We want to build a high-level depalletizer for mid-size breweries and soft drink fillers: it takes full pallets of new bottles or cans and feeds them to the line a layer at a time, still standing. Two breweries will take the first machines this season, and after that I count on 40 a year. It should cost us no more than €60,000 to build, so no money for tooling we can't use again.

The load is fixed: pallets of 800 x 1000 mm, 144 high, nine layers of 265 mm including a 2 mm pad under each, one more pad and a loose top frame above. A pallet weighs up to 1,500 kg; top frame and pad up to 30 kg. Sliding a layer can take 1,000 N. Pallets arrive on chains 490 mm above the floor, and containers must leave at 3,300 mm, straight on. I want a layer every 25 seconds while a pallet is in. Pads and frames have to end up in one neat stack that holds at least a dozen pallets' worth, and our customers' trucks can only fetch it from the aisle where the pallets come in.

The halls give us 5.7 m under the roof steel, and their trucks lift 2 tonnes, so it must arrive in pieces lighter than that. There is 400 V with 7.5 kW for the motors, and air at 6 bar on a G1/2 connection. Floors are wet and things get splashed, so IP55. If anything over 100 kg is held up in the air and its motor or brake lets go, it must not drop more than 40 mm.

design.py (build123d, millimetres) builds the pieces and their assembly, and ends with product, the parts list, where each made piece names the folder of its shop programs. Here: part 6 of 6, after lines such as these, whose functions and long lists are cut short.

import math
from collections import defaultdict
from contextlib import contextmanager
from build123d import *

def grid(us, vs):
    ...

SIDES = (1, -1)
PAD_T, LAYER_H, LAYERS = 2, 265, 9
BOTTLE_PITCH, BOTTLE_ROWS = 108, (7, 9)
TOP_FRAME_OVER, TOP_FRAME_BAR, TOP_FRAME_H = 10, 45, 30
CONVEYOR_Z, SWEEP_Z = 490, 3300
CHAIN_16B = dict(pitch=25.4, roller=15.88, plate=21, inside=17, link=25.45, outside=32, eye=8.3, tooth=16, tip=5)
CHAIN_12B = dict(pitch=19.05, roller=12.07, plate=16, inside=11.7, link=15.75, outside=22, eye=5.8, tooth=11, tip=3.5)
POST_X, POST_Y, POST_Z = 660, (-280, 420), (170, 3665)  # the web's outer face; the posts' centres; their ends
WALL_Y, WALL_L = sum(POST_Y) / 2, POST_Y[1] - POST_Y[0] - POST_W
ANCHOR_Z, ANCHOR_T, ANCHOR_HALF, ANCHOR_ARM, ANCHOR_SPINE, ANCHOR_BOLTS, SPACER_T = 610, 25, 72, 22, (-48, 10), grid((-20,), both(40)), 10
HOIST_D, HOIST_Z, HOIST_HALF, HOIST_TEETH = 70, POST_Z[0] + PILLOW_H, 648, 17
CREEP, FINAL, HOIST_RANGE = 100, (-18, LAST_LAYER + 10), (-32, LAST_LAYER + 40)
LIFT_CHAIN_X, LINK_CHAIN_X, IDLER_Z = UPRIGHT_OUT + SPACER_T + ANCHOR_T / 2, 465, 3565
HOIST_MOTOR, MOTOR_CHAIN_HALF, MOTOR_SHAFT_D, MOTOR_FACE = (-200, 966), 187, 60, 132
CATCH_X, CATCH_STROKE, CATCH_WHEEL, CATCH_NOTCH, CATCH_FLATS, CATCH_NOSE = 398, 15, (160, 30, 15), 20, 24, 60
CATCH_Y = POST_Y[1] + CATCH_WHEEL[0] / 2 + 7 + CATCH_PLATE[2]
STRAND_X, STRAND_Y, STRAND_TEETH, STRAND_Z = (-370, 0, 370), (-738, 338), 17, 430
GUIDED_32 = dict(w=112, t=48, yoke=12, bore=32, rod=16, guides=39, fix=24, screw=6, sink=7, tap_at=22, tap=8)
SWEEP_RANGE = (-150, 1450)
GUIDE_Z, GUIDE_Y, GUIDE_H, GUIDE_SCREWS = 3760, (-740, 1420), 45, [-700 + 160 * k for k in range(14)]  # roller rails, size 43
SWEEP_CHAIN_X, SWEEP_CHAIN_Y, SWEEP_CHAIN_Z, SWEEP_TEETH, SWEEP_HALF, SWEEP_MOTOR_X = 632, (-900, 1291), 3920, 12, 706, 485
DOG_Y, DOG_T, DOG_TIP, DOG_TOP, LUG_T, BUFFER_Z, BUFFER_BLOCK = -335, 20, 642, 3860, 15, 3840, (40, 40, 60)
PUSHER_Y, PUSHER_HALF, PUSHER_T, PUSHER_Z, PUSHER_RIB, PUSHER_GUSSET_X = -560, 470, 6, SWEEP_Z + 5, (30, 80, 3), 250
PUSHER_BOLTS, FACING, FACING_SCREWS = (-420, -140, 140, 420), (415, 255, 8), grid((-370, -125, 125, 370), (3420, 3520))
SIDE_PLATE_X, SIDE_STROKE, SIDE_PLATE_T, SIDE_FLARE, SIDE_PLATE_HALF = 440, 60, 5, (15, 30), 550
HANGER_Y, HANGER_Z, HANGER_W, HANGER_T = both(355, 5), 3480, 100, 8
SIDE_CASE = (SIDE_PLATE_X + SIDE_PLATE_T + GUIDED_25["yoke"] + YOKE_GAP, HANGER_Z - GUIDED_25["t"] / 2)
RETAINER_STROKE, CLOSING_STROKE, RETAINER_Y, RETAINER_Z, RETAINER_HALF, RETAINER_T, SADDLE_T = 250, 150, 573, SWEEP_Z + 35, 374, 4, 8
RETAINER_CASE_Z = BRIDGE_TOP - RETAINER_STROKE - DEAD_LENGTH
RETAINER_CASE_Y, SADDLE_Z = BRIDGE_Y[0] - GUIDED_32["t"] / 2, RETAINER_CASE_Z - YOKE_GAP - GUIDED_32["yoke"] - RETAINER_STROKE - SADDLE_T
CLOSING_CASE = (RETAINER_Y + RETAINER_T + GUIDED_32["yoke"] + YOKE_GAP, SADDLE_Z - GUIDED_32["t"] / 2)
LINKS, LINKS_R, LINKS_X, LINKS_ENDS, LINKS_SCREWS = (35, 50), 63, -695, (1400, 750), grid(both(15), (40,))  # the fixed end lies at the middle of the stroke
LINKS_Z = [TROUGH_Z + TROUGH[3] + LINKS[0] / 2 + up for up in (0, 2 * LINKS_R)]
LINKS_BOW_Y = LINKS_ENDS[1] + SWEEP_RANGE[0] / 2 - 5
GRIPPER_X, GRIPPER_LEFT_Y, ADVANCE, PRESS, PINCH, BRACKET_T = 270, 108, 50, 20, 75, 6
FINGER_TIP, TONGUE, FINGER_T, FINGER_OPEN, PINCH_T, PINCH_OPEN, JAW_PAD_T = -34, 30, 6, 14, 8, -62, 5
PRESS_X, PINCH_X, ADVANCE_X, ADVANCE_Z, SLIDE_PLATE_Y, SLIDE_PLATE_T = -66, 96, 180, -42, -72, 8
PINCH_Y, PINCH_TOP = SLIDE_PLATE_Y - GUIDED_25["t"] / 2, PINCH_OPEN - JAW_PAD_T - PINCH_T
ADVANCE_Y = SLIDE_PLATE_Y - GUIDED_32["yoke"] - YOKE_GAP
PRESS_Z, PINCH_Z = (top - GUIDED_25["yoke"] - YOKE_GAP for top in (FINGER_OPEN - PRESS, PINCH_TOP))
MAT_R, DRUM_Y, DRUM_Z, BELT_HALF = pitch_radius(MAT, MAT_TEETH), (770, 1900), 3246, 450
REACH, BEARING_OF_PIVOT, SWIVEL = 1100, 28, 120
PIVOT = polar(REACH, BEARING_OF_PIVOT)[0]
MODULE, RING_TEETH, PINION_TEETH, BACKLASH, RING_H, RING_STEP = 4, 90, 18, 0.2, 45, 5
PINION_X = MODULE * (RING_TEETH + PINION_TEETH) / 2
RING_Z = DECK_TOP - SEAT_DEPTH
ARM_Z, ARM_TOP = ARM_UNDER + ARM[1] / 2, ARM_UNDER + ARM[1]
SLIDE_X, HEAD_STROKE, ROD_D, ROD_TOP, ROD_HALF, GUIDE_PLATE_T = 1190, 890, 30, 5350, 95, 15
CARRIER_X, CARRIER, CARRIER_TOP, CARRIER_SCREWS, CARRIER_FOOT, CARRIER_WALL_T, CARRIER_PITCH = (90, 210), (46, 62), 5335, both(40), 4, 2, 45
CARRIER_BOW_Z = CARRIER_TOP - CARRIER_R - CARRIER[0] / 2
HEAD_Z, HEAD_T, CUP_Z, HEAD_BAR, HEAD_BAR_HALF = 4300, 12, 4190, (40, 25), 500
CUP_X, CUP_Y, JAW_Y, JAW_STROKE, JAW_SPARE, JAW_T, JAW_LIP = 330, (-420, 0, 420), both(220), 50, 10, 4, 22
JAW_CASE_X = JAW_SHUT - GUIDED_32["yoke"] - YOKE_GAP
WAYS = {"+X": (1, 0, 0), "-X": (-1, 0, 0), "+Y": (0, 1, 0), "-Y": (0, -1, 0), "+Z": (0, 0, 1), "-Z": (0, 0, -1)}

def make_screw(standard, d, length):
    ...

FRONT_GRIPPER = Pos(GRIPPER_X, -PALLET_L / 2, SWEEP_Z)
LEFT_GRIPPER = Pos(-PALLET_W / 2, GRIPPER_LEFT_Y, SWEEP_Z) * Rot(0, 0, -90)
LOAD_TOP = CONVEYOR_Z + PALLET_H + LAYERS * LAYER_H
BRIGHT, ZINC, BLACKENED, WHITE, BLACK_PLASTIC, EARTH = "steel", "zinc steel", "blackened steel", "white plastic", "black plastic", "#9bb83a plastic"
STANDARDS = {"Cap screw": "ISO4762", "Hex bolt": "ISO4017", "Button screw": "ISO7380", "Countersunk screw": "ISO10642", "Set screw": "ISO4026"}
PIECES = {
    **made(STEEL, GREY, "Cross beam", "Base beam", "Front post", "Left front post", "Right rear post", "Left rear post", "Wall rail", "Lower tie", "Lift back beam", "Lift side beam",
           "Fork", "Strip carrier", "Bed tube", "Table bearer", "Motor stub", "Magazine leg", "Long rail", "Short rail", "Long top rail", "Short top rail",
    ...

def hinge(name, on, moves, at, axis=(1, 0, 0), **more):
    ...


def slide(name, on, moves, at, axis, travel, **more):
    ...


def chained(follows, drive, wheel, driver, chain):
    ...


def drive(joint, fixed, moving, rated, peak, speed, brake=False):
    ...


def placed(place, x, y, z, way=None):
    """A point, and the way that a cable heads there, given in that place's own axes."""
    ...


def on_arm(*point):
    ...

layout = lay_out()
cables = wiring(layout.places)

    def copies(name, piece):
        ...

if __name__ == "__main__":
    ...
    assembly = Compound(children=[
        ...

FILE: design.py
        *copies("Countersunk screw M6x16", make_screw("ISO10642", 6, 16)),  # Countersunk screw M6x16
        *copies("Countersunk screw M6x25", make_screw("ISO10642", 6, 25)),  # Countersunk screw M6x25
        *copies("Countersunk screw M8x12", make_screw("ISO10642", 8, 12)),  # Countersunk screw M8x12
        *copies("Countersunk screw M8x20", make_screw("ISO10642", 8, 20)),  # Countersunk screw M8x20
        *copies("Hex bolt M8x20", make_screw("ISO4017", 8, 20)),  # Hex bolt M8x20
        *copies("Hex bolt M8x25", make_screw("ISO4017", 8, 25)),  # Hex bolt M8x25
        *copies("Hex bolt M8x50", make_screw("ISO4017", 8, 50)),  # Hex bolt M8x50
        *copies("Hex bolt M12x30", make_screw("ISO4017", 12, 30)),  # Hex bolt M12x30
        *copies("Hex bolt M12x40", make_screw("ISO4017", 12, 40)),  # Hex bolt M12x40
        *copies("Hex bolt M12x45", make_screw("ISO4017", 12, 45)),  # Hex bolt M12x45
        *copies("Hex bolt M16x40", make_screw("ISO4017", 16, 40)),  # Hex bolt M16x40
        *copies("Hex bolt M16x45", make_screw("ISO4017", 16, 45)),  # Hex bolt M16x45
        *copies("Hex bolt M16x50", make_screw("ISO4017", 16, 50)),  # Hex bolt M16x50
        *copies("Hex bolt M16x65", make_screw("ISO4017", 16, 65)),  # Hex bolt M16x65
        *copies("Hex bolt M16x80", make_screw("ISO4017", 16, 80)),  # Hex bolt M16x80
        *copies("Hex bolt M20x80", make_screw("ISO4017", 20, 80)),  # Hex bolt M20x80
        *copies("Set screw M6x6", make_screw("ISO4026", 6, 6)),  # Set screw M6x6
        *copies("Set screw M10x12", make_screw("ISO4026", 10, 12)),  # Set screw M10x12
    ])

    UP, BACK, RIGHT = WAYS["+Z"], WAYS["+Y"], WAYS["+X"]
    SCREWS = {name: {"bought": STANDARDS[kind] + " " + size, "finish": ZINC} for name in layout.places for kind, _, size in [name.rpartition(" ")] if kind in STANDARDS}
    JAWS, GRIPPERS = (1, 2, 3, 4), ((1, LEFT_GRIPPER, RIGHT), (2, FRONT_GRIPPER, BACK))
    FIRST_LIFT = SWEEP_Z - (LOAD_TOP - LAYER_H + PAD_T)
    CARRY = CUP_Z - (LOAD_TOP + PAD_T)
    PICK = CARRY - HEAD_STROKE  # the hoist stops with the top pad where the head's stroke ends
    SWEEP_END, PINCH_SHUT = SWEEP_RANGE[1] - 20, -PINCH_OPEN - PAD_T
    PUSH = SWEEP_END - (-PUSHER_Y - FACING[2] - (BOTTLE_ROWS[1] * BOTTLE_PITCH + 1) / 2)

    product = {
        "name": "High-level bottle and can depalletizer",
        "yearly": 40,
        "pieces": {**PIECES, **SCREWS},
        "bodies": layout.bodies,
        # Screws and plain nuts are fitted with thread locker. Seams are fillet welds.
        "joins": layout.joins,
        "joints": [
            hinge("conveyor", "frame", "conveyor shaft", (0, STRAND_Y[0], STRAND_Z)),
            *(hinge(f"conveyor idler {k}", "frame", f"conveyor idler {k}", (x, STRAND_Y[1], STRAND_Z)) for k, x in enumerate(STRAND_X, 1)),
            # The hoist rises a layer at a time as the layers are swept off, and reaches its top with the last one.
            slide("hoist", "frame", "lift carriage", (0, WALL_Y, ANCHOR_Z), UP, HOIST_RANGE),
            hinge("drive shaft", "frame", "drive shaft", (0, POST_Y[1], HOIST_Z)),
            hinge("front shaft", "frame", "front shaft", (0, POST_Y[0], HOIST_Z)),
            hinge("hoist output", "frame", "hoist output", (*HOIST_MOTOR, HOIST_Z)),
            *(hinge(f"lift idler {k}", "frame", f"lift idler {k}", (side * LIFT_CHAIN_X, y, IDLER_Z)) for k, (side, y) in enumerate(grid(SIDES, POST_Y), 1)),
            slide("catch", "frame", "catch bolt", (CATCH_X, CATCH_Y, HOIST_Z), WAYS["-Y"], (0, CATCH_STROKE)),
            slide("sweep", "frame", "sweep carriage", (0, DOG_Y, GUIDE_Z), BACK, SWEEP_RANGE),
            hinge("sweep shaft", "frame", "sweep shaft", (0, SWEEP_CHAIN_Y[0], SWEEP_CHAIN_Z)),
            *(hinge(f"sweep idler {k}", "frame", f"sweep idler {k}", (side * SWEEP_CHAIN_X, SWEEP_CHAIN_Y[1], SWEEP_CHAIN_Z)) for k, side in enumerate(SIDES, 1)),
            slide("sweep carrier", "frame", "sweep carrier", (LINKS_X, LINKS_BOW_Y, LINKS_Z[0]), BACK, [end / 2 for end in SWEEP_RANGE], lifts_off=True),
            *(slide(f"side plate {k}", "sweep carriage", f"side plate {k}", (side * SIDE_CASE[0], HANGER_Y[0], SIDE_CASE[1]), (-side, 0, 0), (0, SIDE_STROKE)) for k, side in enumerate(SIDES, 1)),
            slide("retainer", "sweep carriage", "retainer", (0, RETAINER_CASE_Y, RETAINER_CASE_Z), UP, (0, RETAINER_STROKE)),
            slide("closing", "retainer", "closing", (0, *CLOSING_CASE), WAYS["-Y"], (0, CLOSING_STROKE)),
            *(slide(f"gripper {k}", "frame", f"gripper {k}", placed(at, ADVANCE_X, ADVANCE_Y, ADVANCE_Z), way, (0, ADVANCE)) for k, at, way in GRIPPERS),
            *(slide(f"pinch {k}", f"gripper {k}", f"pinch {k}", placed(at, PINCH_X, PINCH_Y, PINCH_Z), UP, (0, PINCH)) for k, at, _ in GRIPPERS),
            *(slide(f"press {k}", f"gripper {k}", f"press {k}", placed(at, PRESS_X, PINCH_Y, PRESS_Z), WAYS["-Z"], (0, PRESS)) for k, at, _ in GRIPPERS),
            hinge("belt", "frame", "head drum", (0, DRUM_Y[1], DRUM_Z)),
            hinge("nose drum", "frame", "nose drum", (0, DRUM_Y[0], DRUM_Z)),
            hinge("swivel", "frame", "arm", (*PIVOT, RING_Z + RING_H / 2), UP, range=(0, SWIVEL)),
            hinge("pinion", "arm", "pinion", on_arm(PINION_X, 0, ARM_TOP), UP),
            slide("head lift", "arm", "head", on_arm(SLIDE_X, 0, ARM_Z), UP, (-HEAD_STROKE, 0), after={"sweep": SWEEP_END}),
            slide("head carrier", "arm", "head carrier", on_arm(SLIDE_X + CARRIER_X[0], 0, CARRIER_BOW_Z), UP, (-HEAD_STROKE / 2, 0)),
            *(slide(f"jaw {k}", "head", f"jaw {k}", (side * JAW_CASE_X, y, HEAD_Z - HEAD_T - GUIDED_32["t"] / 2), (-side, 0, 0), (0, JAW_STROKE)) for k, (side, y) in enumerate(grid(SIDES, JAW_Y), 1)),
            slide("top layer", "lift carriage", "top layer", (0, 0, LOAD_TOP - LAYER_H), BACK, (0, PUSH), loose=True,
                  after={"hoist": FIRST_LIFT, "top frame.slide": CARRY, "retainer": RETAINER_STROKE}),
            {"name": "top frame", "type": "turn-slide", "on": "frame", "moves": "top frame", "at": (*PIVOT, LOAD_TOP), "axis": UP,
             "range": {"slide": (0, CARRY), "turn": (0, SWIVEL)}, "loose": True, "after": {"top frame.slide": CARRY - TOP_FRAME_H - 15}},
        ],
        "stops": [
            {"joint": "hoist", "at": HOIST_RANGE[0], "between": ["Guide roller-1", "Buffer-1"]},
            {"joint": "hoist", "at": HOIST_RANGE[1], "between": ["Guide roller-2", "Buffer-5"]},
            {"joint": "sweep", "at": SWEEP_RANGE[0], "between": ["Chain dog-1", "Buffer-9"]},
            {"joint": "sweep", "at": SWEEP_RANGE[1], "between": ["Chain dog-1", "Buffer-10"]},
        ],
        "couples": [
            *(chained(f"conveyor idler {k}", "conveyor", f"Conveyor idler-{k}", f"Conveyor sprocket-{4 - k}", f"Conveyor chain-{k}") for k in (1, 2, 3)),
            {**chained("drive shaft", "hoist", "Hoist sprocket-4", "Anchor bolt-3", "Lift chain-2"), "ratio": -360 / (HOIST_TEETH * CHAIN_16B["pitch"])},
            chained("hoist output", "drive shaft", "Motor sprocket-1", "Drive sprocket-1", "Motor chain-2"),
            chained("front shaft", "drive shaft", "Hoist sprocket-5", "Hoist sprocket-1", "Link chain-2"),
            *(chained(f"lift idler {k}", shaft_name, f"Idler sprocket-{k}", f"Hoist sprocket-{n}", f"Lift chain-{k}")
              for k, shaft_name, n in ((1, "front shaft", 8), (2, "drive shaft", 4), (3, "front shaft", 7), (4, "drive shaft", 3))),
            {**chained("sweep shaft", "sweep", "Sweep sprocket-1", "Chain lug-1", "Sweep chain-1"), "ratio": 360 / (SWEEP_TEETH * CHAIN_12B["pitch"])},
            *(chained(f"sweep idler {k}", "sweep shaft", f"Sweep idler-{k}", f"Sweep sprocket-{k}", f"Sweep chain-{k}") for k in (1, 2)),
            chained("nose drum", "belt", "Mat sprocket-1", "Mat sprocket-6", "Discharge belt-1"),
            {"follows": "pinion", "drive": "swivel", "ratio": RING_TEETH / PINION_TEETH, "between": ["Pinion shaft-1", "Slewing gear ring-1"]},
            {"follows": "sweep carrier", "drive": "sweep", "ratio": 0.5, "cable": True},
            {"follows": "head carrier", "drive": "head lift", "ratio": 0.5, "cable": True},
        ],
        # Rated: the motor's power through its gearing at 90%, or 6 bar on the piston's smaller face.
        "drives": [
            drive("conveyor", "Conveyor motor-1", "Conveyor motor output-1", 250, 450, 222),
            drive("hoist", "Hoist motor-1", "Hoist motor output-1", 23000, 36000, 150, brake=True),
            drive("catch", "Catch cylinder-1", "Catch bolt-1", 150, 400, 100),  # the force of its spring, which air overcomes to withdraw it
            drive("sweep", "Sweep motor-1", "Sweep motor output-1", 2200, 3500, 300, brake=True),
            *(drive(f"side plate {k}", f"Side cylinder-{2 * k}", f"Side yoke-{2 * k}", 452, 590, 150) for k in (1, 2)),  # two cylinders each
            drive("retainer", "Retainer cylinder-1", "Retainer yoke-1", 360, 480, 400),
            drive("closing", "Closing cylinder-1", "Closing yoke-1", 120, 160, 300),  # at 2 bar
            *(drive(f"gripper {k}", f"Advance cylinder-{k}", f"Advance yoke-{k}", 360, 480, 150) for k in (1, 2)),
            *(drive(f"press {k}", f"Press cylinder-{k}", f"Press yoke-{k}", 226, 295, 100) for k in (1, 2)),
            *(drive(f"pinch {k}", f"Pinch cylinder-{k}", f"Pinch yoke-{k}", 150, 196, 200) for k in (1, 2)),  # at 4 bar, so that it never lifts the upper tongue
            drive("belt", "Table motor-1", "Table motor output-1", 162, 290, 350),  # 300 mm/s, as fast as the sweep
            drive("swivel", "Swivel motor-1", "Swivel motor output-1", 470, 750, 58, brake=True),
            drive("head lift", "Lift cylinder-1", "Lift piston-1", 1680, 1870, 500, brake=True),  # its brake is the rod lock
            *(drive(f"jaw {k}", f"Jaw cylinder-{k}", f"Jaw yoke-{k}", 360, 480, 100) for k in JAWS),
        ],
        "tools": [
            {"on": "Head plate-1", "at": (0, 0, CUP_Z), "payload_kg": 30},
            {"on": "Fork-1", "at": (0, 0, CONVEYOR_Z), "payload_kg": 1500},
        ],
        # Rails, from the control cabinet through the main terminal box: 400 V 3~ 20 A, by five inverters to the motors. Air, 6 bar, comes in at the inlet block.
        # 24 V 10 A for valves, sensors and bus comes from the power supply on the cross beam, by way of the main box.
        # Hoist motor 4 kW, 8.2 A, 14 A peak: 5.5 kW inverter with brake output; cable 7 x 2.5 mm2, and one for its encoder, along the cross beam.
        # Sweep motor 0.75 kW, 1.9 A, and swivel motor 0.55 kW, 1.5 A: 1.1 kW inverters with brake output; cables 7 x 1.5 mm2 up the column, encoders beside them.
        # Conveyor and table motors 1.1 kW, 2.6 A: 1.5 kW inverters; cables 4 x 1.5 mm2. The fans run on the motors' shafts. Each motor cable has its earth core.
        # Catch: valve on the inlet block. The bolt rides the ratchet whenever a load is aboard, and air withdraws it only to lower the carriage.
        # Left gripper: valve cabinet. Front gripper: front box. Side plates and retainer: valve block on the bridge, by a hybrid hose in the sweep's cable chain.
        # Four runs cross the swivel: motor with brake, encoder, 24 V with bus, and air. Head lift and its rod lock: valve in the arm box.
        # Jaws, vacuum and blow-off: valve block on the head. Each cylinder's twin hose carries its switches' lead, the catch's too.
        # Inputs: both pallet eyes and the right chain switches at the main box; lower hoist switches and left chain switches at the sensor hub; upper hoist switches,
        # sweep switches and the layer eye's emitter at the valve cabinet; swivel switches, layer eye, table eye and pressure switch at the side box; both magazine eyes at its box.
        # Stop button, final switches and chain switches: to the safety relay, which takes the torque off all inverters, drops brakes, rod lock and catch,
        # and opens the dump valve on the regulator by its lead from the side box. Check valves keep the jaws shut and the vacuum in the cups.
        # Earth: from the main box's bar to a stud on the cross beam, from a second stud to the conveyor, and from the arm box to the arm, past the slewing bearing.
        # The cabinet (main switch, 20 A fuses, a breaker for each inverter) and the site's fence, gate switch and light curtain stand apart, and are left out.
        "cables": cables,
        "order": layout.order,
        # A layer takes about 23 s: 9,900 an hour of these bottles, 28,000 of 66 mm cans at 180 to the layer.
        # The head goes down into the shaft only while the cage stands over the mat, as its open jaws are wider than the open cage.
        "show": [
            {"move": {"sweep": SWEEP_END, "hoist": PICK, "top frame.slide": PICK, "conveyor": -270, "belt": -200}, "seconds": 2},
            {"move": {"head lift": -HEAD_STROKE}, "seconds": 0.9},
            {"move": {f"jaw {k}": JAW_STROKE - JAW_SPARE for k in JAWS}, "seconds": 0.2},
            {"move": {"head lift": 0, "top frame.slide": CARRY}, "seconds": 0.9},
            {"move": {"sweep": 0}, "seconds": 2},
            {"move": {"hoist": FIRST_LIFT}, "seconds": 0.6},
            {"move": {"swivel": SWIVEL / 12, "top frame.turn": SWIVEL / 12, "sweep": SWEEP_END - PUSH, "closing": CLOSING_STROKE,
                      **{f"side plate {k}": SIDE_STROKE for k in (1, 2)}, **{f"gripper {k}": ADVANCE for k in (1, 2)}}, "seconds": 0.5},
            {"move": {"swivel": SWIVEL / 6, "top frame.turn": SWIVEL / 6, **{f"press {k}": FINGER_OPEN for k in (1, 2)}, **{f"pinch {k}": PINCH_SHUT for k in (1, 2)}}, "seconds": 0.3},
            {"move": {"swivel": SWIVEL, "top frame.turn": SWIVEL, "sweep": SWEEP_END, "top layer": PUSH, "belt": -1800}, "seconds": 2},
            {"move": {"head lift": -HEAD_STROKE, "top frame.slide": PICK, "retainer": RETAINER_STROKE, "closing": 0, **{f"side plate {k}": 0 for k in (1, 2)}}, "seconds": 0.9},
            {"move": {f"jaw {k}": 0 for k in JAWS}, "seconds": 0.2},
        ],
        "carries": [{"on": ["Fork-1", "Fork-2"], "newtons": 15000}],
        "stands": False,
        "mounted": [f"{foot}-{k}" for foot in ("Machine foot", "Conveyor foot", "Magazine foot") for k in (1, 2, 3, 4)],  # anchored to the floor
        "spec": {"grams": 3250000, "volts": 400, "watts": 7500, "ip": 55, "mates": [["Air inlet block-1", "G1/2"]],
                 "loads": [{"on": "Pusher facing-1", "newtons": 1000, "way": WAYS["-Y"]}, {"on": "Head plate-1", "newtons": 300, "way": WAYS["-Z"]}]},
    }
